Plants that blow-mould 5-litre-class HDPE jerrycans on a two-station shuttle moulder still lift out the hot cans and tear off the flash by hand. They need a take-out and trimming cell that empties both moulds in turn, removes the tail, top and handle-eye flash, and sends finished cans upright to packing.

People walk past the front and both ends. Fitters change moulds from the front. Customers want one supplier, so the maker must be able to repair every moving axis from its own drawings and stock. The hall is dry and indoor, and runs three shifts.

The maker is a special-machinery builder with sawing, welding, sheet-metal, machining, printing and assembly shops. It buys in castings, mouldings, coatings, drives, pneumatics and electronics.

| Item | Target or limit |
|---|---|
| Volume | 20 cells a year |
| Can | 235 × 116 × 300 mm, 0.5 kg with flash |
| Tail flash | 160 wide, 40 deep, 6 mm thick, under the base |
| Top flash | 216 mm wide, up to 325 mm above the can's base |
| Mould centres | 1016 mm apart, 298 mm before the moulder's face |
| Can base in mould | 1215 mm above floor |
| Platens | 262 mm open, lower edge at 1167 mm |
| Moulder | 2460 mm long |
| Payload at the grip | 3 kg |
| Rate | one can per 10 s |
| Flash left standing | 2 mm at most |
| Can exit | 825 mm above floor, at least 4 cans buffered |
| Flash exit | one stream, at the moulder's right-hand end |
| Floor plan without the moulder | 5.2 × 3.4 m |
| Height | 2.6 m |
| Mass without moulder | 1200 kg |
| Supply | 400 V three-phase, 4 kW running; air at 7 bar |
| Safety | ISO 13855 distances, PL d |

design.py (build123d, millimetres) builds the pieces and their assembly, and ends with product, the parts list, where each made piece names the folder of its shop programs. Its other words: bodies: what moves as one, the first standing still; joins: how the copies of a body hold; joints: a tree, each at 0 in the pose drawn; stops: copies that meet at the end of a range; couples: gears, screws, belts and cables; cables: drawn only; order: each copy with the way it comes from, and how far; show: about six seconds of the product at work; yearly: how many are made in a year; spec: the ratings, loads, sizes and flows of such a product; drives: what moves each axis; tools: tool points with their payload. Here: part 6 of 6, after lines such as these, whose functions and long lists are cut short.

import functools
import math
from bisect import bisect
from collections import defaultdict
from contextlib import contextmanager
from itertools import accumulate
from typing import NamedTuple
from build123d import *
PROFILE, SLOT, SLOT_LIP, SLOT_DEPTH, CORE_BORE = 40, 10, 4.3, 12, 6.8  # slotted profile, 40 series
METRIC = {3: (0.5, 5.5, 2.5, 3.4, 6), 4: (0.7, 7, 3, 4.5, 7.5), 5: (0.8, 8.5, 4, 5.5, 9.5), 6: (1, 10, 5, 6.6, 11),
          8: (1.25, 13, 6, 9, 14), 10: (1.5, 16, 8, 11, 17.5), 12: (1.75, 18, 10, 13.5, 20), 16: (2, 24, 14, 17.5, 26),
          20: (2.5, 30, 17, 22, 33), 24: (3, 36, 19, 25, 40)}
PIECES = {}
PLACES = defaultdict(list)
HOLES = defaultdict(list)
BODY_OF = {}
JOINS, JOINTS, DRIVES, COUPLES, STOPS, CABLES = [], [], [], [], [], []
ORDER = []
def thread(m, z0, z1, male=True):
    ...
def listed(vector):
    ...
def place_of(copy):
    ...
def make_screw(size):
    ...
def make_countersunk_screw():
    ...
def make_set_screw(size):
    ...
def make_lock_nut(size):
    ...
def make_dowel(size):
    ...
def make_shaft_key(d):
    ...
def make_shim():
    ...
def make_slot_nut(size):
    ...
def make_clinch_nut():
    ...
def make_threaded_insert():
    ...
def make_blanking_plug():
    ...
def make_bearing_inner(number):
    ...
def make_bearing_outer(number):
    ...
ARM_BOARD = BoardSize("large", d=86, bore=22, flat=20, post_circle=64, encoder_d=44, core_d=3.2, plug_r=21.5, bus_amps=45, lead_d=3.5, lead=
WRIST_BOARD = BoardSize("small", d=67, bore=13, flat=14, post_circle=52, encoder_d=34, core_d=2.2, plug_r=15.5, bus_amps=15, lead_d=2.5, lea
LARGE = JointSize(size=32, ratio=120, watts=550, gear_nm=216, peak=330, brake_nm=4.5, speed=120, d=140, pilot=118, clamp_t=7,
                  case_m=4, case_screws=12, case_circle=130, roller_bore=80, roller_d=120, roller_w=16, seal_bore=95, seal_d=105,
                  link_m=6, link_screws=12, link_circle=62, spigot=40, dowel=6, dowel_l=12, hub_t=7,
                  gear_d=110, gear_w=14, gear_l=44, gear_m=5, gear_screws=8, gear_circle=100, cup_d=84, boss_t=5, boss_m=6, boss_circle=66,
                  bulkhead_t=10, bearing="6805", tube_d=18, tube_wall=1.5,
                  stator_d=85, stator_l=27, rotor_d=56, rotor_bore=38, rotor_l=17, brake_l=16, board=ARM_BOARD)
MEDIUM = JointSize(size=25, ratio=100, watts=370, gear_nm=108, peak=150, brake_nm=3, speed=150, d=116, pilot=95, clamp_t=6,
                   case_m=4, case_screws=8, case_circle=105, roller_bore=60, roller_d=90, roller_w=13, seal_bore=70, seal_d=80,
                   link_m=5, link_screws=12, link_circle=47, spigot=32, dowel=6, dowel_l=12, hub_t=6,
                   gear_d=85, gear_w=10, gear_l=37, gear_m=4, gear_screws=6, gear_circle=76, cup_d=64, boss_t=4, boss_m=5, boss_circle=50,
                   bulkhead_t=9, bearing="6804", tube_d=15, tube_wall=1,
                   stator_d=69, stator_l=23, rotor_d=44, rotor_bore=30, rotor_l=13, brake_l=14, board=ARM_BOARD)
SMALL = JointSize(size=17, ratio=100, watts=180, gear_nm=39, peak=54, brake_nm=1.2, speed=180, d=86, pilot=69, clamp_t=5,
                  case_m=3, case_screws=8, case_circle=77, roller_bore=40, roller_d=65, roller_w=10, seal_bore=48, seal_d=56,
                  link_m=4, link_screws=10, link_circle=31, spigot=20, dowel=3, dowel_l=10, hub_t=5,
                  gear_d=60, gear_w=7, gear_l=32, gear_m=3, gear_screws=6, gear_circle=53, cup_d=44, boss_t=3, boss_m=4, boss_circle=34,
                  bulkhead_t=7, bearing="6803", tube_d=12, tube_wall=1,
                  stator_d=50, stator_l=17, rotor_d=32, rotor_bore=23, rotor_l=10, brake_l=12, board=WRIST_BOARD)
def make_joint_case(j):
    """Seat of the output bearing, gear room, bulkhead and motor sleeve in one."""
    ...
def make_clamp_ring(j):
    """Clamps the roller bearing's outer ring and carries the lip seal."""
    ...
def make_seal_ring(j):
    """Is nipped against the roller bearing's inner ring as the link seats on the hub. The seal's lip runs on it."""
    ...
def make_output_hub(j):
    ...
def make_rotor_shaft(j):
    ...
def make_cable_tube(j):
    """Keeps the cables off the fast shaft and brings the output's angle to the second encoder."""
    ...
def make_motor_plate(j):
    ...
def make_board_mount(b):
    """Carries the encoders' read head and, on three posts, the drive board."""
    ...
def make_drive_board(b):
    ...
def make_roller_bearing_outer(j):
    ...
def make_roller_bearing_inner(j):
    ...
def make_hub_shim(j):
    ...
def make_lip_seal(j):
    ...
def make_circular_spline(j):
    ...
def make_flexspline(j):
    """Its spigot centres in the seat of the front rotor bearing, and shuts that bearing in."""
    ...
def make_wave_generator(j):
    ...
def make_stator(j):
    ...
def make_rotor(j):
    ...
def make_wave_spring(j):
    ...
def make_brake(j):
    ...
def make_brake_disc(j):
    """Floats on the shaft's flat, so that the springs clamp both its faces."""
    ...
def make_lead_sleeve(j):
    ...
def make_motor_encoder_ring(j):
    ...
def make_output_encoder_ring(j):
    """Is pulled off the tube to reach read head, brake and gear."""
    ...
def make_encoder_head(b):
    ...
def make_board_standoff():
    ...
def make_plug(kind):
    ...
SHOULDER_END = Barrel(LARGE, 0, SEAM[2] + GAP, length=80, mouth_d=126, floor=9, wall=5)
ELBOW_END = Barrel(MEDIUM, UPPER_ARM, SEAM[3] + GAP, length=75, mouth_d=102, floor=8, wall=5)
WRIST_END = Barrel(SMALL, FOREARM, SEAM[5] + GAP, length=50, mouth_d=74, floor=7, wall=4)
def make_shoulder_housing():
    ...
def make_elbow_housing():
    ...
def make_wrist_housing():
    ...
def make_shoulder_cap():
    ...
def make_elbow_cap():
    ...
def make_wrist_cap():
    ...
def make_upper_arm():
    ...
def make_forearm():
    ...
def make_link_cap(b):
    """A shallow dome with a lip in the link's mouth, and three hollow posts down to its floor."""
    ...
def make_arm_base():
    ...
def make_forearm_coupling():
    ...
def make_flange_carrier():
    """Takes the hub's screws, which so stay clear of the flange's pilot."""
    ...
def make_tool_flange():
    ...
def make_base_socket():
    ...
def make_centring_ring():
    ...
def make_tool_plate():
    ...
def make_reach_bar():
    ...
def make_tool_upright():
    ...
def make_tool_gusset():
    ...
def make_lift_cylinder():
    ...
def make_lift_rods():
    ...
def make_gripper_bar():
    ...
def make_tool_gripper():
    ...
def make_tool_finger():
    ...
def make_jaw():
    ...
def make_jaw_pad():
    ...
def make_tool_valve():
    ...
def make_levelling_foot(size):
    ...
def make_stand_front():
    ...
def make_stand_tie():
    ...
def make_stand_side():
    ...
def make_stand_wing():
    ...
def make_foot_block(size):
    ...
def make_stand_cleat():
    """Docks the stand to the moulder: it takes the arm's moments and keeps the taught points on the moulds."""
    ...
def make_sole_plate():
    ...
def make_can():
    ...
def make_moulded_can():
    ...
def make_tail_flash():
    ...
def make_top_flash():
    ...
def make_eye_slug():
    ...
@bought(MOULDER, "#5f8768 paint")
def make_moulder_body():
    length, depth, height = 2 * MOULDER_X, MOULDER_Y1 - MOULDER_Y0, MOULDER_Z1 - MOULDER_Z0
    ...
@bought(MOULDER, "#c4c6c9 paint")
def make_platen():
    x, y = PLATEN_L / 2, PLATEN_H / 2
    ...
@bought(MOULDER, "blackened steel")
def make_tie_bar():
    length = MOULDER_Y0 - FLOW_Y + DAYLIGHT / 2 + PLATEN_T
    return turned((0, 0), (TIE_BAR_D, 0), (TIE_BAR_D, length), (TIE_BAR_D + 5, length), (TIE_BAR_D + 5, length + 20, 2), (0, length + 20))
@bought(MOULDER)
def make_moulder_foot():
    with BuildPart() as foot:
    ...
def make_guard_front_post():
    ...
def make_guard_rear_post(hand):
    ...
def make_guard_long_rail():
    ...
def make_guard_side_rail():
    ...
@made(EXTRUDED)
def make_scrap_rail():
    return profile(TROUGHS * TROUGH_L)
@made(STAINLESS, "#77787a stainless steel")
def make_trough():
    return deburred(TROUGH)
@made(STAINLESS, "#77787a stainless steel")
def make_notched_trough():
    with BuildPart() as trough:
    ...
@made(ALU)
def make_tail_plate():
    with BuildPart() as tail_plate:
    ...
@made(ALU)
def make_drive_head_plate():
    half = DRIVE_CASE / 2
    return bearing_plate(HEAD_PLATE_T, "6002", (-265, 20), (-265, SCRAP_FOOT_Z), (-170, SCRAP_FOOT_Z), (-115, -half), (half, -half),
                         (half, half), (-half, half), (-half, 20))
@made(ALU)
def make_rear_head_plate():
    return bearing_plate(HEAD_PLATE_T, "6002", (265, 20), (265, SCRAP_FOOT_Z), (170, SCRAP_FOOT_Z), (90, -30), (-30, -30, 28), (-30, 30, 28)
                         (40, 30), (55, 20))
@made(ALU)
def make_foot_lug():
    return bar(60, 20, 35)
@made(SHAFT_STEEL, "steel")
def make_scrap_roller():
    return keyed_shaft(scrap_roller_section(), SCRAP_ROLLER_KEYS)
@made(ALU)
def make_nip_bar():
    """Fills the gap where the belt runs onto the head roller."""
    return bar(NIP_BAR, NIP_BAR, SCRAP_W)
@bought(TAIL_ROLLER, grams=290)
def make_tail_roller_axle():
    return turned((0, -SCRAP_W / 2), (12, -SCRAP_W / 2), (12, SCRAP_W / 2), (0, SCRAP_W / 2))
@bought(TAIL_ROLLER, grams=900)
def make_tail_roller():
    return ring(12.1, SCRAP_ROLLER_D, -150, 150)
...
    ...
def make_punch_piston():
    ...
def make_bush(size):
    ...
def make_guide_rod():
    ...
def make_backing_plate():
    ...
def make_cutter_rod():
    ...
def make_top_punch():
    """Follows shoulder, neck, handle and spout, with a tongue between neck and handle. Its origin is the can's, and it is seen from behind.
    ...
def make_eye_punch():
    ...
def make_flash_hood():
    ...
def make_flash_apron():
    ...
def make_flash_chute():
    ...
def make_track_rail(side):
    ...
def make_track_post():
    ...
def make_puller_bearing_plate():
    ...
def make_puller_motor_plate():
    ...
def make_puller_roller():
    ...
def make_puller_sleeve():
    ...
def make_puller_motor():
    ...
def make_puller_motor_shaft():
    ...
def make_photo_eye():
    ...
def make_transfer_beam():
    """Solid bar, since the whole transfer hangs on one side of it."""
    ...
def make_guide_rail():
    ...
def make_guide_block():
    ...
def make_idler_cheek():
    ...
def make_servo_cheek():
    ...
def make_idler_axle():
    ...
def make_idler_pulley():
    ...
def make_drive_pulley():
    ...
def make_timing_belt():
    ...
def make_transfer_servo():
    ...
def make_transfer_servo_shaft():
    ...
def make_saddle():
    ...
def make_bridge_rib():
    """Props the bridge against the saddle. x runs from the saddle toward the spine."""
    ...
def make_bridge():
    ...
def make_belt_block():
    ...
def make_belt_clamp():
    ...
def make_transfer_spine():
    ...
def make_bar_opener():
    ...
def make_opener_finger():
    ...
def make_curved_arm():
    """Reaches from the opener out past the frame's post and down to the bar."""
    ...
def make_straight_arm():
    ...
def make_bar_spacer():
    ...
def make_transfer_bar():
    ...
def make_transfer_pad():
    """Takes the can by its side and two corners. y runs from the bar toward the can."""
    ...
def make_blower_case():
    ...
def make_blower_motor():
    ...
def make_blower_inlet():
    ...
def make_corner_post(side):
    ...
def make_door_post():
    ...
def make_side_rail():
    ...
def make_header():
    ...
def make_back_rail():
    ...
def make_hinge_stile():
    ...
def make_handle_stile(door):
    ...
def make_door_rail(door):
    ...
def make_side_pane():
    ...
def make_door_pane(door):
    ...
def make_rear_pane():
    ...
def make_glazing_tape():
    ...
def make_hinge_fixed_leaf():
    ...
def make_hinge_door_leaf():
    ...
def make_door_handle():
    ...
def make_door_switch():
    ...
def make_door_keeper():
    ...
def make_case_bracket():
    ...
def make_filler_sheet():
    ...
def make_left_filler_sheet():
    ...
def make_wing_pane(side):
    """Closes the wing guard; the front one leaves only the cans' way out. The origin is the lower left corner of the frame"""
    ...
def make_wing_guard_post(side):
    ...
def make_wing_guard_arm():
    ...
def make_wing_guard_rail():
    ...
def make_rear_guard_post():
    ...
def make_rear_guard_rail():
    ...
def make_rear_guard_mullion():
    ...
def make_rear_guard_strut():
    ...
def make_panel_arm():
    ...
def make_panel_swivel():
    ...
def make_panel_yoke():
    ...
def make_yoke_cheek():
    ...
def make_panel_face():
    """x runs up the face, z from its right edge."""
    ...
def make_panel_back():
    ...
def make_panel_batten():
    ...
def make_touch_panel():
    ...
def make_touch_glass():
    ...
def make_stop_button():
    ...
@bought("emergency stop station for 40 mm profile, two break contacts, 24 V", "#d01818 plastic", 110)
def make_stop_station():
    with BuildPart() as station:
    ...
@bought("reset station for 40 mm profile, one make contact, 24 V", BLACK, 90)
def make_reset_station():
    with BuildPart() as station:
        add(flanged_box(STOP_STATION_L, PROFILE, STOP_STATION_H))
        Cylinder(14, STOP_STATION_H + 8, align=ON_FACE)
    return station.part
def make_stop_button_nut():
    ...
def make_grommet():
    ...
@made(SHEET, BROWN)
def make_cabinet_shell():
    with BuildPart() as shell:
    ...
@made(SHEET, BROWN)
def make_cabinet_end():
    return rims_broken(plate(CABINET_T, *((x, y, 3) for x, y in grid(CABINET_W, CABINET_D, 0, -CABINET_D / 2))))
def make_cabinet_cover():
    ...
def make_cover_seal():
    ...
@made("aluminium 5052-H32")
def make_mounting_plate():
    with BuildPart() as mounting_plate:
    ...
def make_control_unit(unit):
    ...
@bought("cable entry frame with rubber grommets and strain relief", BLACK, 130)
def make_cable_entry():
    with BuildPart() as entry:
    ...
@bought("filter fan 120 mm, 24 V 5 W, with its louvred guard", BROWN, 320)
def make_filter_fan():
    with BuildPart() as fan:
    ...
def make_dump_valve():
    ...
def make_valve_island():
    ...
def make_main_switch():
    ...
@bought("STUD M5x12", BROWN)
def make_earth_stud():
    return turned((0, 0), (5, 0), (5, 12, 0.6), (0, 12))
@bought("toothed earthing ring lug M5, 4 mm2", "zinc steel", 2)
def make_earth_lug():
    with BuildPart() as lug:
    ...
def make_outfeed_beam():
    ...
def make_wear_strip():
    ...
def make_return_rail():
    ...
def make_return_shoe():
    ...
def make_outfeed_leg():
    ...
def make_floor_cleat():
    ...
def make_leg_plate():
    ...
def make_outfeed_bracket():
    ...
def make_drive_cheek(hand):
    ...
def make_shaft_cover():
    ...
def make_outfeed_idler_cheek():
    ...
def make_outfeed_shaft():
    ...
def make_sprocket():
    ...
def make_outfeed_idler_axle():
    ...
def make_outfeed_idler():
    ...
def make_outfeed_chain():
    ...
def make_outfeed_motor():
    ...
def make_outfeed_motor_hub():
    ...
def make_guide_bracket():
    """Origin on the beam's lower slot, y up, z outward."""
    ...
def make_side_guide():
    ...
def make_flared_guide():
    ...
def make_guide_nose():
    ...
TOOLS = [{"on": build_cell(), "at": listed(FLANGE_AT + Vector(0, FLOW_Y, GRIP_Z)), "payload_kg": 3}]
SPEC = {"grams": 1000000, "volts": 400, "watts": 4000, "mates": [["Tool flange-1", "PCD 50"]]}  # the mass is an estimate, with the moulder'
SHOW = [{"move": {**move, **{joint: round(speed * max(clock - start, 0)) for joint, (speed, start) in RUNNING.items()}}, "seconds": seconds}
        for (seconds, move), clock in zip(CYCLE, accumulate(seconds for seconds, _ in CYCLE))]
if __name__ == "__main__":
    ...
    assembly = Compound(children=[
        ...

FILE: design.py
        place_of("Control unit mains-1") * make_control_unit("mains"),  # Control unit mains-1
        *[place * make_cover_seal() for place in PLACES["Cover seal"]],  # Cover seal
        place_of("Cabinet cover-1") * make_cabinet_cover(),  # Cabinet cover-1
        *[place * make_clinch_nut() for place in PLACES["Clinch nut"]],  # Clinch nut
        place_of("Dump valve-1") * make_dump_valve(),  # Dump valve-1
        place_of("Valve island-1") * make_valve_island(),  # Valve island-1
        place_of("Main switch-1") * make_main_switch(),  # Main switch-1
        *[place * make_deck_side() for place in PLACES["Deck side"]],  # Deck side
        place_of("Deck end rear-1") * make_deck_end("rear"),  # Deck end rear-1
        *[place * make_round_rail() for place in PLACES["Round rail"]],  # Round rail
        *[place * make_bearing_block() for place in PLACES["Bearing block"]],  # Bearing block
        place_of("Deck end front-1") * make_deck_end("front"),  # Deck end front-1
        *[place * make_nest_cylinder() for place in PLACES["Nest cylinder"]],  # Nest cylinder
        *[place * make_nest_piston() for place in PLACES["Nest piston"]],  # Nest piston
        *[place * make_shim() for place in PLACES["Shim"]],  # Shim
        *[place * make_junction_box() for place in PLACES["Junction box"]],  # Junction box
        *[place * make_push_block() for place in PLACES["Push block"]],  # Push block
        place_of("Carriage front-1") * make_carriage("front"),  # Carriage front-1
        *[place * make_carriage_cheek() for place in PLACES["Carriage cheek"]],  # Carriage cheek
        place_of("Shelf front-1") * make_shelf("front"),  # Shelf front-1
        *[place * make_nest_plate() for place in PLACES["Nest plate"]],  # Nest plate
        place_of("Punch mount-1") * make_punch_mount(),  # Punch mount-1
        place_of("Punch cylinder-1") * make_punch_cylinder(),  # Punch cylinder-1
        place_of("Punch piston-1") * make_punch_piston(),  # Punch piston-1
        *[place * make_bush("16x22x32") for place in PLACES["Bush 16x22x32"]],  # Bush 16x22x32
        place_of("Backing plate-1") * make_backing_plate(),  # Backing plate-1
        *[place * make_cutter_rod() for place in PLACES["Cutter rod"]],  # Cutter rod
        place_of("Top punch-1") * make_top_punch(),  # Top punch-1
        place_of("Eye punch-1") * make_eye_punch(),  # Eye punch-1
        *[place * make_guide_rod() for place in PLACES["Guide rod"]],  # Guide rod
        place_of("Nest front-1") * make_nest("front"),  # Nest front-1
        *[place * make_threaded_insert() for place in PLACES["Threaded insert"]],  # Threaded insert
        place_of("Carriage rear-1") * make_carriage("rear"),  # Carriage rear-1
        place_of("Shelf rear-1") * make_shelf("rear"),  # Shelf rear-1
        place_of("Nest rear-1") * make_nest("rear"),  # Nest rear-1
        place_of("Flash apron-1") * make_flash_apron(),  # Flash apron-1
        place_of("Flash hood-1") * make_flash_hood(),  # Flash hood-1
        place_of("Flash chute-1") * make_flash_chute(),  # Flash chute-1
        *[place * make_puller_bearing_plate() for place in PLACES["Puller bearing plate"]],  # Puller bearing plate
        *[place * make_bush("12x16x12") for place in PLACES["Bush 12x16x12"]],  # Bush 12x16x12
        *[place * make_puller_roller() for place in PLACES["Puller roller"]],  # Puller roller
        *[place * make_puller_sleeve() for place in PLACES["Puller sleeve"]],  # Puller sleeve
        place_of("Puller motor plate-1") * make_puller_motor_plate(),  # Puller motor plate-1
        *[place * make_puller_motor() for place in PLACES["Puller motor"]],  # Puller motor
        *[place * make_puller_motor_shaft() for place in PLACES["Puller motor shaft"]],  # Puller motor shaft
        *[place * make_set_screw("M4x5") for place in PLACES["Set screw M4x5"]],  # Set screw M4x5
        place_of("Track rail front-1") * make_track_rail("front"),  # Track rail front-1
        place_of("Track rail rear-1") * make_track_rail("rear"),  # Track rail rear-1
        *[place * make_photo_eye() for place in PLACES["Photo eye"]],  # Photo eye
        *[place * make_track_post() for place in PLACES["Track post"]],  # Track post
        place_of("Transfer beam-1") * make_transfer_beam(),  # Transfer beam-1
        *[place * make_guide_rail() for place in PLACES["Guide rail"]],  # Guide rail
        *[place * make_guide_block() for place in PLACES["Guide block"]],  # Guide block
        *[place * make_idler_cheek() for place in PLACES["Idler cheek"]],  # Idler cheek
        place_of("Idler axle-1") * make_idler_axle(),  # Idler axle-1
        place_of("Idler pulley-1") * make_idler_pulley(),  # Idler pulley-1
        place_of("Servo cheek-1") * make_servo_cheek(),  # Servo cheek-1
        place_of("Transfer servo-1") * make_transfer_servo(),  # Transfer servo-1
        place_of("Transfer servo shaft-1") * make_transfer_servo_shaft(),  # Transfer servo shaft-1
        place_of("Shaft key 20-1") * make_shaft_key(20),  # Shaft key 20-1
        place_of("Drive pulley-1") * make_drive_pulley(),  # Drive pulley-1
        *[place * make_set_screw("M8x22") for place in PLACES["Set screw M8x22"]],  # Set screw M8x22
        place_of("Saddle-1") * make_saddle(),  # Saddle-1
        *[place * make_bridge_rib() for place in PLACES["Bridge rib"]],  # Bridge rib
        place_of("Transfer spine-1") * make_transfer_spine(),  # Transfer spine-1

        place_of("Bridge-1") * make_bridge(),  # Bridge-1
        *[place * make_bar_opener() for place in PLACES["Bar opener"]],  # Bar opener
        *[place * make_opener_finger() for place in PLACES["Opener finger"]],  # Opener finger
        place_of("Belt block-1") * make_belt_block(),  # Belt block-1
        place_of("Timing belt-1") * make_timing_belt(),  # Timing belt-1
        place_of("Belt clamp-1") * make_belt_clamp(),  # Belt clamp-1
        *[place * make_straight_arm() for place in PLACES["Straight arm"]],  # Straight arm
        *[place * make_curved_arm() for place in PLACES["Curved arm"]],  # Curved arm
        *[place * make_transfer_bar() for place in PLACES["Transfer bar"]],  # Transfer bar
        *[place * make_transfer_pad() for place in PLACES["Transfer pad"]],  # Transfer pad
        *[place * make_bar_spacer() for place in PLACES["Bar spacer"]],  # Bar spacer
        place_of("Outfeed leg-1") * make_outfeed_leg(),  # Outfeed leg-1
        *[place * make_floor_cleat() for place in PLACES["Floor cleat"]],  # Floor cleat
        place_of("Outfeed beam-1") * make_outfeed_beam(),  # Outfeed beam-1
        *[place * make_wear_strip() for place in PLACES["Wear strip"]],  # Wear strip
        *[place * make_return_rail() for place in PLACES["Return rail"]],  # Return rail
        *[place * make_leg_plate() for place in PLACES["Leg plate"]],  # Leg plate
        place_of("Outfeed bracket-1") * make_outfeed_bracket(),  # Outfeed bracket-1
        place_of("Outfeed idler axle-1") * make_outfeed_idler_axle(),  # Outfeed idler axle-1
        place_of("Outfeed idler-1") * make_outfeed_idler(),  # Outfeed idler-1
        *[place * make_outfeed_idler_cheek() for place in PLACES["Outfeed idler cheek"]],  # Outfeed idler cheek
        place_of("Drive cheek right-1") * make_drive_cheek("right"),  # Drive cheek right-1
        *[place * make_bearing_outer("6004") for place in PLACES["Bearing outer 6004"]],  # Bearing outer 6004
        *[place * make_bearing_inner("6004") for place in PLACES["Bearing inner 6004"]],  # Bearing inner 6004
        place_of("Return shoe-1") * make_return_shoe(),  # Return shoe-1
        place_of("Outfeed shaft-1") * make_outfeed_shaft(),  # Outfeed shaft-1
        place_of("Shaft key 18-1") * make_shaft_key(18),  # Shaft key 18-1
        place_of("Outfeed motor-1") * make_outfeed_motor(),  # Outfeed motor-1
        place_of("Outfeed motor hub-1") * make_outfeed_motor_hub(),  # Outfeed motor hub-1
        place_of("Shaft key 25-1") * make_shaft_key(25),  # Shaft key 25-1
        place_of("Sprocket-1") * make_sprocket(),  # Sprocket-1
        place_of("Drive cheek left-1") * make_drive_cheek("left"),  # Drive cheek left-1
        place_of("Shaft cover-1") * make_shaft_cover(),  # Shaft cover-1
        place_of("Outfeed chain-1") * make_outfeed_chain(),  # Outfeed chain-1
        *[place * make_guide_bracket() for place in PLACES["Guide bracket"]],  # Guide bracket
        *[place * make_flared_guide() for place in PLACES["Flared guide"]],  # Flared guide
        *[place * make_side_guide() for place in PLACES["Side guide"]],  # Side guide
        *[place * make_guide_nose() for place in PLACES["Guide nose"]],  # Guide nose
        *[place * make_can() for place in PLACES["Can"]],  # Can
        place_of("Blower case-1") * make_blower_case(),  # Blower case-1
        place_of("Blower motor-1") * make_blower_motor(),  # Blower motor-1
        place_of("Blower inlet-1") * make_blower_inlet(),  # Blower inlet-1
        place_of("Top flash-1") * make_top_flash(),  # Top flash-1
        place_of("Eye slug-1") * make_eye_slug(),  # Eye slug-1
        place_of("Tail flash-1") * make_tail_flash(),  # Tail flash-1
        *[place * make_moulded_can() for place in PLACES["Moulded can"]],  # Moulded can
        place_of("Wing guard post front-1") * make_wing_guard_post("front"),  # Wing guard post front-1
        place_of("Wing guard post rear-1") * make_wing_guard_post("rear"),  # Wing guard post rear-1
        *[place * make_wing_guard_rail() for place in PLACES["Wing guard rail"]],  # Wing guard rail
        *[place * make_wing_guard_arm() for place in PLACES["Wing guard arm"]],  # Wing guard arm
        *[place * make_rear_guard_post() for place in PLACES["Rear guard post"]],  # Rear guard post
        *[place * make_rear_guard_rail() for place in PLACES["Rear guard rail"]],  # Rear guard rail
        *[place * make_rear_guard_strut() for place in PLACES["Rear guard strut"]],  # Rear guard strut
        *[place * make_rear_guard_mullion() for place in PLACES["Rear guard mullion"]],  # Rear guard mullion
        place_of("Rear pane-1") * make_rear_pane(),  # Rear pane-1
        place_of("Side sheet-1") * make_side_sheet(),  # Side sheet-1
        *[place * make_door_post() for place in PLACES["Door post"]],  # Door post
        place_of("Header-1") * make_header(),  # Header-1
        *[place * make_corner_post("front") for place in PLACES["Corner post front"]],  # Corner post front
        *[place * make_corner_post("rear") for place in PLACES["Corner post rear"]],  # Corner post rear
        *[place * make_side_rail() for place in PLACES["Side rail"]],  # Side rail
        *[place * make_side_pane() for place in PLACES["Side pane"]],  # Side pane
        *[place * make_glazing_tape() for place in PLACES["Glazing tape"]],  # Glazing tape
        *[place * make_back_rail() for place in PLACES["Back rail"]],  # Back rail
        *[place * make_case_bracket() for place in PLACES["Case bracket"]],  # Case bracket
        place_of("Filler sheet-1") * make_filler_sheet(),  # Filler sheet-1
        place_of("Left filler sheet-1") * make_left_filler_sheet(),  # Left filler sheet-1
        *[place * make_door_switch() for place in PLACES["Door switch"]],  # Door switch
        place_of("Handle stile left-1") * make_handle_stile("left"),  # Handle stile left-1
        *[place * make_door_rail("left") for place in PLACES["Door rail left"]],  # Door rail left
        place_of("Door pane left-1") * make_door_pane("left"),  # Door pane left-1
        *[place * make_hinge_stile() for place in PLACES["Hinge stile"]],  # Hinge stile
        *[place * make_door_handle() for place in PLACES["Door handle"]],  # Door handle
        *[place * make_door_keeper() for place in PLACES["Door keeper"]],  # Door keeper
        *[place * make_hinge_fixed_leaf() for place in PLACES["Hinge fixed leaf"]],  # Hinge fixed leaf
        *[place * make_hinge_door_leaf() for place in PLACES["Hinge door leaf"]],  # Hinge door leaf
        place_of("Handle stile right-1") * make_handle_stile("right"),  # Handle stile right-1
        *[place * make_door_rail("right") for place in PLACES["Door rail right"]],  # Door rail right
        place_of("Door pane right-1") * make_door_pane("right"),  # Door pane right-1
        place_of("Panel arm-1") * make_panel_arm(),  # Panel arm-1
        place_of("Panel swivel-1") * make_panel_swivel(),  # Panel swivel-1
        place_of("Panel yoke-1") * make_panel_yoke(),  # Panel yoke-1
        place_of("Panel back-1") * make_panel_back(),  # Panel back-1
        place_of("Grommet-1") * make_grommet(),  # Grommet-1
        *[place * make_panel_batten() for place in PLACES["Panel batten"]],  # Panel batten
        place_of("Panel face-1") * make_panel_face(),  # Panel face-1
        place_of("Touch panel-1") * make_touch_panel(),  # Touch panel-1
        place_of("Touch glass-1") * make_touch_glass(),  # Touch glass-1
        *[place * make_blanking_plug() for place in PLACES["Blanking plug"]],  # Blanking plug
        place_of("Stop button-1") * make_stop_button(),  # Stop button-1
        place_of("Stop button nut-1") * make_stop_button_nut(),  # Stop button nut-1
        *[place * make_yoke_cheek() for place in PLACES["Yoke cheek"]],  # Yoke cheek
        place_of("Wing pane end-1") * make_wing_pane("end"),  # Wing pane end-1
        place_of("Wing pane front-1") * make_wing_pane("front"),  # Wing pane front-1
        place_of("Wing pane rear-1") * make_wing_pane("rear"),  # Wing pane rear-1
        place_of("Sole plate-1") * make_sole_plate(),  # Sole plate-1
        place_of("Stand tie-1") * make_stand_tie(),  # Stand tie-1
        place_of("Stand front-1") * make_stand_front(),  # Stand front-1
        *[place * make_stand_side() for place in PLACES["Stand side"]],  # Stand side
        *[place * make_foot_block("M16") for place in PLACES["Foot block M16"]],  # Foot block M16
        *[place * make_levelling_foot("M16") for place in PLACES["Levelling foot M16"]],  # Levelling foot M16
        *[place * make_lock_nut("M16") for place in PLACES["Lock nut M16"]],  # Lock nut M16
        *[place * make_stand_wing() for place in PLACES["Stand wing"]],  # Stand wing
        *[place * make_foot_block("M20") for place in PLACES["Foot block M20"]],  # Foot block M20
        *[place * make_levelling_foot("M20") for place in PLACES["Levelling foot M20"]],  # Levelling foot M20
        *[place * make_lock_nut("M20") for place in PLACES["Lock nut M20"]],  # Lock nut M20
        *[place * make_dowel("6x12") for place in PLACES["Dowel 6x12"]],  # Dowel 6x12
        place_of("Shoulder housing-1") * make_shoulder_housing(),  # Shoulder housing-1
        *[place * make_joint_case(LARGE) for place in PLACES["Joint case 32"]],  # Joint case 32
        *[place * make_bearing_outer("6805") for place in PLACES["Bearing outer 6805"]],  # Bearing outer 6805
        *[place * make_bearing_inner("6805") for place in PLACES["Bearing inner 6805"]],  # Bearing inner 6805
        *[place * make_stator(LARGE) for place in PLACES["Stator 32"]],  # Stator 32
        *[place * make_rotor_shaft(LARGE) for place in PLACES["Rotor shaft 32"]],  # Rotor shaft 32
        *[place * make_rotor(LARGE) for place in PLACES["Rotor 32"]],  # Rotor 32
        *[place * make_motor_plate(LARGE) for place in PLACES["Motor plate 32"]],  # Motor plate 32
        *[place * make_wave_spring(LARGE) for place in PLACES["Wave spring 32"]],  # Wave spring 32
        *[place * make_brake(LARGE) for place in PLACES["Brake 32"]],  # Brake 32
        *[place * make_brake_disc(LARGE) for place in PLACES["Brake disc 32"]],  # Brake disc 32
        *[place * make_lead_sleeve(LARGE) for place in PLACES["Lead sleeve 32"]],  # Lead sleeve 32
        *[place * make_flexspline(LARGE) for place in PLACES["Flexspline 32"]],  # Flexspline 32
        *[place * make_wave_generator(LARGE) for place in PLACES["Wave generator 32"]],  # Wave generator 32
        *[place * make_output_hub(LARGE) for place in PLACES["Output hub 32"]],  # Output hub 32
        *[place * make_circular_spline(LARGE) for place in PLACES["Circular spline 32"]],  # Circular spline 32
        *[place * make_cable_tube(LARGE) for place in PLACES["Cable tube 32"]],  # Cable tube 32
        *[place * make_roller_bearing_outer(LARGE) for place in PLACES["Roller bearing outer 32"]],  # Roller bearing outer 32
        *[place * make_roller_bearing_inner(LARGE) for place in PLACES["Roller bearing inner 32"]],  # Roller bearing inner 32
        *[place * make_motor_encoder_ring(LARGE) for place in PLACES["Motor encoder ring 32"]],  # Motor encoder ring 32
        *[place * make_board_mount(ARM_BOARD) for place in PLACES["Board mount large"]],  # Board mount large
        *[place * make_encoder_head(ARM_BOARD) for place in PLACES["Encoder head large"]],  # Encoder head large
        *[place * make_output_encoder_ring(LARGE) for place in PLACES["Output encoder ring 32"]],  # Output encoder ring 32
        *[place * make_drive_board(ARM_BOARD) for place in PLACES["Drive board large"]],  # Drive board large
        *[place * make_plug("bus") for place in PLACES["Plug bus"]],  # Plug bus
        *[place * make_plug("motor") for place in PLACES["Plug motor"]],  # Plug motor
        *[place * make_plug("brake") for place in PLACES["Plug brake"]],  # Plug brake
        *[place * make_plug("encoders") for place in PLACES["Plug encoders"]],  # Plug encoders
        *[place * make_board_standoff() for place in PLACES["Board standoff"]],  # Board standoff
        *[place * make_clamp_ring(LARGE) for place in PLACES["Clamp ring 32"]],  # Clamp ring 32
        *[place * make_hub_shim(LARGE) for place in PLACES["Hub shim 32"]],  # Hub shim 32
        *[place * make_seal_ring(LARGE) for place in PLACES["Seal ring 32"]],  # Seal ring 32
        *[place * make_lip_seal(LARGE) for place in PLACES["Lip seal 32"]],  # Lip seal 32
        place_of("Arm base-1") * make_arm_base(),  # Arm base-1
        place_of("Base socket-1") * make_base_socket(),  # Base socket-1
        place_of("Upper arm-1") * make_upper_arm(),  # Upper arm-1
        place_of("Elbow housing-1") * make_elbow_housing(),  # Elbow housing-1
        place_of("Joint case 25-1") * make_joint_case(MEDIUM),  # Joint case 25-1
        *[place * make_bearing_outer("6804") for place in PLACES["Bearing outer 6804"]],  # Bearing outer 6804
        *[place * make_bearing_inner("6804") for place in PLACES["Bearing inner 6804"]],  # Bearing inner 6804
        place_of("Stator 25-1") * make_stator(MEDIUM),  # Stator 25-1
        place_of("Rotor shaft 25-1") * make_rotor_shaft(MEDIUM),  # Rotor shaft 25-1
        place_of("Rotor 25-1") * make_rotor(MEDIUM),  # Rotor 25-1
        place_of("Motor plate 25-1") * make_motor_plate(MEDIUM),  # Motor plate 25-1
        place_of("Wave spring 25-1") * make_wave_spring(MEDIUM),  # Wave spring 25-1
        place_of("Brake 25-1") * make_brake(MEDIUM),  # Brake 25-1
        place_of("Brake disc 25-1") * make_brake_disc(MEDIUM),  # Brake disc 25-1
        place_of("Lead sleeve 25-1") * make_lead_sleeve(MEDIUM),  # Lead sleeve 25-1
        place_of("Flexspline 25-1") * make_flexspline(MEDIUM),  # Flexspline 25-1
        place_of("Wave generator 25-1") * make_wave_generator(MEDIUM),  # Wave generator 25-1
        place_of("Output hub 25-1") * make_output_hub(MEDIUM),  # Output hub 25-1
        place_of("Circular spline 25-1") * make_circular_spline(MEDIUM),  # Circular spline 25-1
        place_of("Cable tube 25-1") * make_cable_tube(MEDIUM),  # Cable tube 25-1
        place_of("Roller bearing outer 25-1") * make_roller_bearing_outer(MEDIUM),  # Roller bearing outer 25-1
        place_of("Roller bearing inner 25-1") * make_roller_bearing_inner(MEDIUM),  # Roller bearing inner 25-1
        place_of("Motor encoder ring 25-1") * make_motor_encoder_ring(MEDIUM),  # Motor encoder ring 25-1
        place_of("Output encoder ring 25-1") * make_output_encoder_ring(MEDIUM),  # Output encoder ring 25-1
        place_of("Clamp ring 25-1") * make_clamp_ring(MEDIUM),  # Clamp ring 25-1
        place_of("Hub shim 25-1") * make_hub_shim(MEDIUM),  # Hub shim 25-1
        place_of("Seal ring 25-1") * make_seal_ring(MEDIUM),  # Seal ring 25-1
        place_of("Lip seal 25-1") * make_lip_seal(MEDIUM),  # Lip seal 25-1
        *[place * make_joint_case(SMALL) for place in PLACES["Joint case 17"]],  # Joint case 17
        *[place * make_bearing_outer("6803") for place in PLACES["Bearing outer 6803"]],  # Bearing outer 6803
        *[place * make_bearing_inner("6803") for place in PLACES["Bearing inner 6803"]],  # Bearing inner 6803
        *[place * make_stator(SMALL) for place in PLACES["Stator 17"]],  # Stator 17
        *[place * make_rotor_shaft(SMALL) for place in PLACES["Rotor shaft 17"]],  # Rotor shaft 17
        *[place * make_rotor(SMALL) for place in PLACES["Rotor 17"]],  # Rotor 17
        *[place * make_motor_plate(SMALL) for place in PLACES["Motor plate 17"]],  # Motor plate 17
        *[place * make_wave_spring(SMALL) for place in PLACES["Wave spring 17"]],  # Wave spring 17
        *[place * make_brake(SMALL) for place in PLACES["Brake 17"]],  # Brake 17
        *[place * make_brake_disc(SMALL) for place in PLACES["Brake disc 17"]],  # Brake disc 17
        *[place * make_lead_sleeve(SMALL) for place in PLACES["Lead sleeve 17"]],  # Lead sleeve 17
        *[place * make_flexspline(SMALL) for place in PLACES["Flexspline 17"]],  # Flexspline 17
        *[place * make_wave_generator(SMALL) for place in PLACES["Wave generator 17"]],  # Wave generator 17
        *[place * make_output_hub(SMALL) for place in PLACES["Output hub 17"]],  # Output hub 17
        *[place * make_circular_spline(SMALL) for place in PLACES["Circular spline 17"]],  # Circular spline 17
        *[place * make_cable_tube(SMALL) for place in PLACES["Cable tube 17"]],  # Cable tube 17
        *[place * make_dowel("3x10") for place in PLACES["Dowel 3x10"]],  # Dowel 3x10
        *[place * make_roller_bearing_outer(SMALL) for place in PLACES["Roller bearing outer 17"]],  # Roller bearing outer 17
        *[place * make_roller_bearing_inner(SMALL) for place in PLACES["Roller bearing inner 17"]],  # Roller bearing inner 17
        *[place * make_motor_encoder_ring(SMALL) for place in PLACES["Motor encoder ring 17"]],  # Motor encoder ring 17
        *[place * make_board_mount(WRIST_BOARD) for place in PLACES["Board mount small"]],  # Board mount small
        *[place * make_encoder_head(WRIST_BOARD) for place in PLACES["Encoder head small"]],  # Encoder head small
        *[place * make_output_encoder_ring(SMALL) for place in PLACES["Output encoder ring 17"]],  # Output encoder ring 17
        *[place * make_drive_board(WRIST_BOARD) for place in PLACES["Drive board small"]],  # Drive board small
        *[place * make_clamp_ring(SMALL) for place in PLACES["Clamp ring 17"]],  # Clamp ring 17
        *[place * make_hub_shim(SMALL) for place in PLACES["Hub shim 17"]],  # Hub shim 17
        *[place * make_seal_ring(SMALL) for place in PLACES["Seal ring 17"]],  # Seal ring 17
        *[place * make_lip_seal(SMALL) for place in PLACES["Lip seal 17"]],  # Lip seal 17
        place_of("Forearm coupling-1") * make_forearm_coupling(),  # Forearm coupling-1
        place_of("Forearm-1") * make_forearm(),  # Forearm-1
        *[place * make_countersunk_screw() for place in PLACES["Countersunk screw"]],  # Countersunk screw
        place_of("Wrist housing-1") * make_wrist_housing(),  # Wrist housing-1
        place_of("Flange carrier-1") * make_flange_carrier(),  # Flange carrier-1
        place_of("Tool flange-1") * make_tool_flange(),  # Tool flange-1
        place_of("Shoulder cap-1") * make_shoulder_cap(),  # Shoulder cap-1
        place_of("Elbow cap-1") * make_elbow_cap(),  # Elbow cap-1
        place_of("Wrist cap-1") * make_wrist_cap(),  # Wrist cap-1
        place_of("Link cap 32-1") * make_link_cap(SHOULDER_END),  # Link cap 32-1
        place_of("Link cap 25-1") * make_link_cap(ELBOW_END),  # Link cap 25-1
        place_of("Link cap 17-1") * make_link_cap(WRIST_END),  # Link cap 17-1
        *[place * make_stand_cleat() for place in PLACES["Stand cleat"]],  # Stand cleat
        place_of("Tool plate-1") * make_tool_plate(),  # Tool plate-1
        place_of("Centring ring-1") * make_centring_ring(),  # Centring ring-1
        place_of("Reach bar-1") * make_reach_bar(),  # Reach bar-1
        place_of("Tool gusset-1") * make_tool_gusset(),  # Tool gusset-1
        place_of("Tool upright-1") * make_tool_upright(),  # Tool upright-1
        place_of("Lift cylinder-1") * make_lift_cylinder(),  # Lift cylinder-1
        place_of("Lift rods-1") * make_lift_rods(),  # Lift rods-1
        place_of("Tool valve-1") * make_tool_valve(),  # Tool valve-1
        place_of("Gripper bar-1") * make_gripper_bar(),  # Gripper bar-1
        *[place * make_tool_gripper() for place in PLACES["Tool gripper"]],  # Tool gripper
        *[place * make_tool_finger() for place in PLACES["Tool finger"]],  # Tool finger
        *[place * make_jaw() for place in PLACES["Jaw"]],  # Jaw
        *[place * make_jaw_pad() for place in PLACES["Jaw pad"]],  # Jaw pad
        *[place * make_guard_long_rail() for place in PLACES["Guard long rail"]],  # Guard long rail
        *[place * make_guard_front_post() for place in PLACES["Guard front post"]],  # Guard front post
        *[place * make_guard_side_rail() for place in PLACES["Guard side rail"]],  # Guard side rail
        place_of("Guard rear post left-1") * make_guard_rear_post("left"),  # Guard rear post left-1
        place_of("Guard rear post right-1") * make_guard_rear_post("right"),  # Guard rear post right-1
        *[place * make_screw("M3x6") for place in PLACES["Screw M3x6"]],  # Screw M3x6
        *[place * make_screw("M3x12") for place in PLACES["Screw M3x12"]],  # Screw M3x12
        *[place * make_screw("M3x20") for place in PLACES["Screw M3x20"]],  # Screw M3x20
        *[place * make_screw("M3x25") for place in PLACES["Screw M3x25"]],  # Screw M3x25
        *[place * make_screw("M3x35") for place in PLACES["Screw M3x35"]],  # Screw M3x35
        *[place * make_screw("M4x8") for place in PLACES["Screw M4x8"]],  # Screw M4x8
        *[place * make_screw("M4x10") for place in PLACES["Screw M4x10"]],  # Screw M4x10
        *[place * make_screw("M4x12") for place in PLACES["Screw M4x12"]],  # Screw M4x12
        *[place * make_screw("M4x16") for place in PLACES["Screw M4x16"]],  # Screw M4x16
        *[place * make_screw("M4x25") for place in PLACES["Screw M4x25"]],  # Screw M4x25
        *[place * make_screw("M4x30") for place in PLACES["Screw M4x30"]],  # Screw M4x30
        *[place * make_screw("M4x35") for place in PLACES["Screw M4x35"]],  # Screw M4x35
        *[place * make_screw("M5x10") for place in PLACES["Screw M5x10"]],  # Screw M5x10
        *[place * make_screw("M5x12") for place in PLACES["Screw M5x12"]],  # Screw M5x12
        *[place * make_screw("M5x16") for place in PLACES["Screw M5x16"]],  # Screw M5x16
        *[place * make_screw("M5x18") for place in PLACES["Screw M5x18"]],  # Screw M5x18
        *[place * make_screw("M5x20") for place in PLACES["Screw M5x20"]],  # Screw M5x20
        *[place * make_screw("M5x25") for place in PLACES["Screw M5x25"]],  # Screw M5x25
        *[place * make_screw("M5x45") for place in PLACES["Screw M5x45"]],  # Screw M5x45
        *[place * make_screw("M6x14") for place in PLACES["Screw M6x14"]],  # Screw M6x14
        *[place * make_screw("M6x16") for place in PLACES["Screw M6x16"]],  # Screw M6x16
        *[place * make_screw("M6x18") for place in PLACES["Screw M6x18"]],  # Screw M6x18
        *[place * make_screw("M6x20") for place in PLACES["Screw M6x20"]],  # Screw M6x20
        *[place * make_screw("M6x22") for place in PLACES["Screw M6x22"]],  # Screw M6x22
        *[place * make_screw("M6x25") for place in PLACES["Screw M6x25"]],  # Screw M6x25
        *[place * make_screw("M6x30") for place in PLACES["Screw M6x30"]],  # Screw M6x30
        *[place * make_screw("M6x40") for place in PLACES["Screw M6x40"]],  # Screw M6x40
        *[place * make_screw("M6x50") for place in PLACES["Screw M6x50"]],  # Screw M6x50
        *[place * make_screw("M6x130") for place in PLACES["Screw M6x130"]],  # Screw M6x130
        *[place * make_screw("M8x16") for place in PLACES["Screw M8x16"]],  # Screw M8x16
        *[place * make_screw("M8x18") for place in PLACES["Screw M8x18"]],  # Screw M8x18
        *[place * make_screw("M8x22") for place in PLACES["Screw M8x22"]],  # Screw M8x22
        *[place * make_screw("M8x25") for place in PLACES["Screw M8x25"]],  # Screw M8x25
        *[place * make_screw("M8x30") for place in PLACES["Screw M8x30"]],  # Screw M8x30
        *[place * make_screw("M8x35") for place in PLACES["Screw M8x35"]],  # Screw M8x35
        *[place * make_screw("M8x45") for place in PLACES["Screw M8x45"]],  # Screw M8x45
        *[place * make_screw("M8x65") for place in PLACES["Screw M8x65"]],  # Screw M8x65
        *[place * make_screw("M10x25") for place in PLACES["Screw M10x25"]],  # Screw M10x25
        *[place * make_screw("M10x40") for place in PLACES["Screw M10x40"]],  # Screw M10x40
        *[place * make_slot_nut("M5") for place in PLACES["Slot nut M5"]],  # Slot nut M5
        *[place * make_slot_nut("M6") for place in PLACES["Slot nut M6"]],  # Slot nut M6
        *[place * make_slot_nut("M8") for place in PLACES["Slot nut M8"]],  # Slot nut M8
    ])


def tapped_holes(name):
    """The threads of a bought piece that the layout's screws go into."""
    if name.startswith("Slot nut"):
        return [thread(int(name.rpartition("M")[2]), 3 - SLOT_LIP, -4 - SLOT_LIP, male=False)]
    return [{"male": False, "d": h.tap, "pitch": METRIC[h.tap][0], "from": list(h.at), "to": listed(Vector(h.at) + Vector(h.along) * h.tap_depth)}
            for h in HOLES[name] if h.tap]


def with_threads(name, entry):
    threads = entry.get("threads", []) + tapped_holes(name) if "bought" in entry else []
    return {**entry, "threads": threads} if threads else entry


product = {
    "name": "Blow moulding take-out and trimming cell",
    "yearly": 20,

    "pieces": {name: with_threads(name, entry) for name, entry in PIECES.items()},
    "bodies": {body: [c for c, b in BODY_OF.items() if b == body] for body in dict.fromkeys(["frame", *BODY_OF.values()])},
    "joins": JOINS,
    "joints": JOINTS,
    "stops": STOPS,
    "couples": COUPLES,
    "drives": DRIVES,
    "tools": TOOLS,
    # Supply rails
    #   400 V three-phase with neutral, 16 A: works mains, main switch, fuses; through the safety contactors to starters, servo drive and 48 V supply.
    #   48 V, 50 A: its supply, the arm controller with its 25 A electronic fuse, the socket in the arm's base, and from board to board J1 to J6.
    #     The fuse passes 45 A for 2 s, enough for all six motors at their ratings (42 A), and opens within 10 ms above that.
    #     Cores are 4 mm2 as far as the 15 A fuse at the inlet of J4's board, and 1.5 mm2 behind it (11 A).
    #   24 V, 20 A: its supply, ahead of the contactors; PLC, safety relay, scanners, panel, fans, valve island; through a contactor, the tail puller.
    #   Earth: a wire each from the mains terminals to cabinet, cover and frame; a core in each mains motor's cable, and in the arm's.
    #   12 V and 3.3 V: on each drive board, for gate drivers, controller and encoders.
    #   Air, 6.8 bar: dump valve, valve island; nests, punch and bar openers, and one 4 mm line through the arm to the tool's two valves.
    # Drivers and inputs
    #   J1 to J6: each motor on the bridge of its own board by a three-core lead (phase peaks: J1 to J3 25 A, J4 to J6 10 A; the controller keeps
    #     each to its rated watts on the bus); each brake on that board's low-side switch; each pair of encoders on its SPI port.
    #     The tool's valves and the lift's end switches hang on the bus after J6.
    #   Transfer: servo drive, one cable for motor, encoder and brake. Scrap belt, outfeed and blower: a starter and a cable each.
    #   Tail puller: both motors on its DC power stage, by one cable of two pairs. Valve island: PLC outputs.
    #   Infeed eye and touch panel: PLC input and Ethernet. Tail eye and the end switches of nests, punch and bar openers: a lead each to the island's
    #     inputs. The transfer moves only with the punch back, the nests open and the tail off.
    # Stop circuit
    #   Four stop buttons (panel, rear, outfeed, scrap belt's head) and both door switches, two channels, to the safety relay. Its contactors cut all
    #     motors, so the brakes fall in; its own cable drops the dump valve, which vents all air; one lead each tells the PLC and the arm controller.
    #   Each scanner has a cable and a two-channel input of its own, and stops the cell as a door does; the moulder's guard contacts open with it.
    #     The relay closes again only on the reset button at the outfeed's head, which is reached from outside the field, and only within 20 s
    #     of the button at the scrap belt's head. The pair of each runs in the cable of the stop button near it.
    #   To the moulder: one cable from the safety relay for its stop and guard contacts, one from the PLC for "mould open" and "arm clear".
    "cables": CABLES,
    "order": ORDER,
    "show": SHOW,
    "spec": SPEC,
}
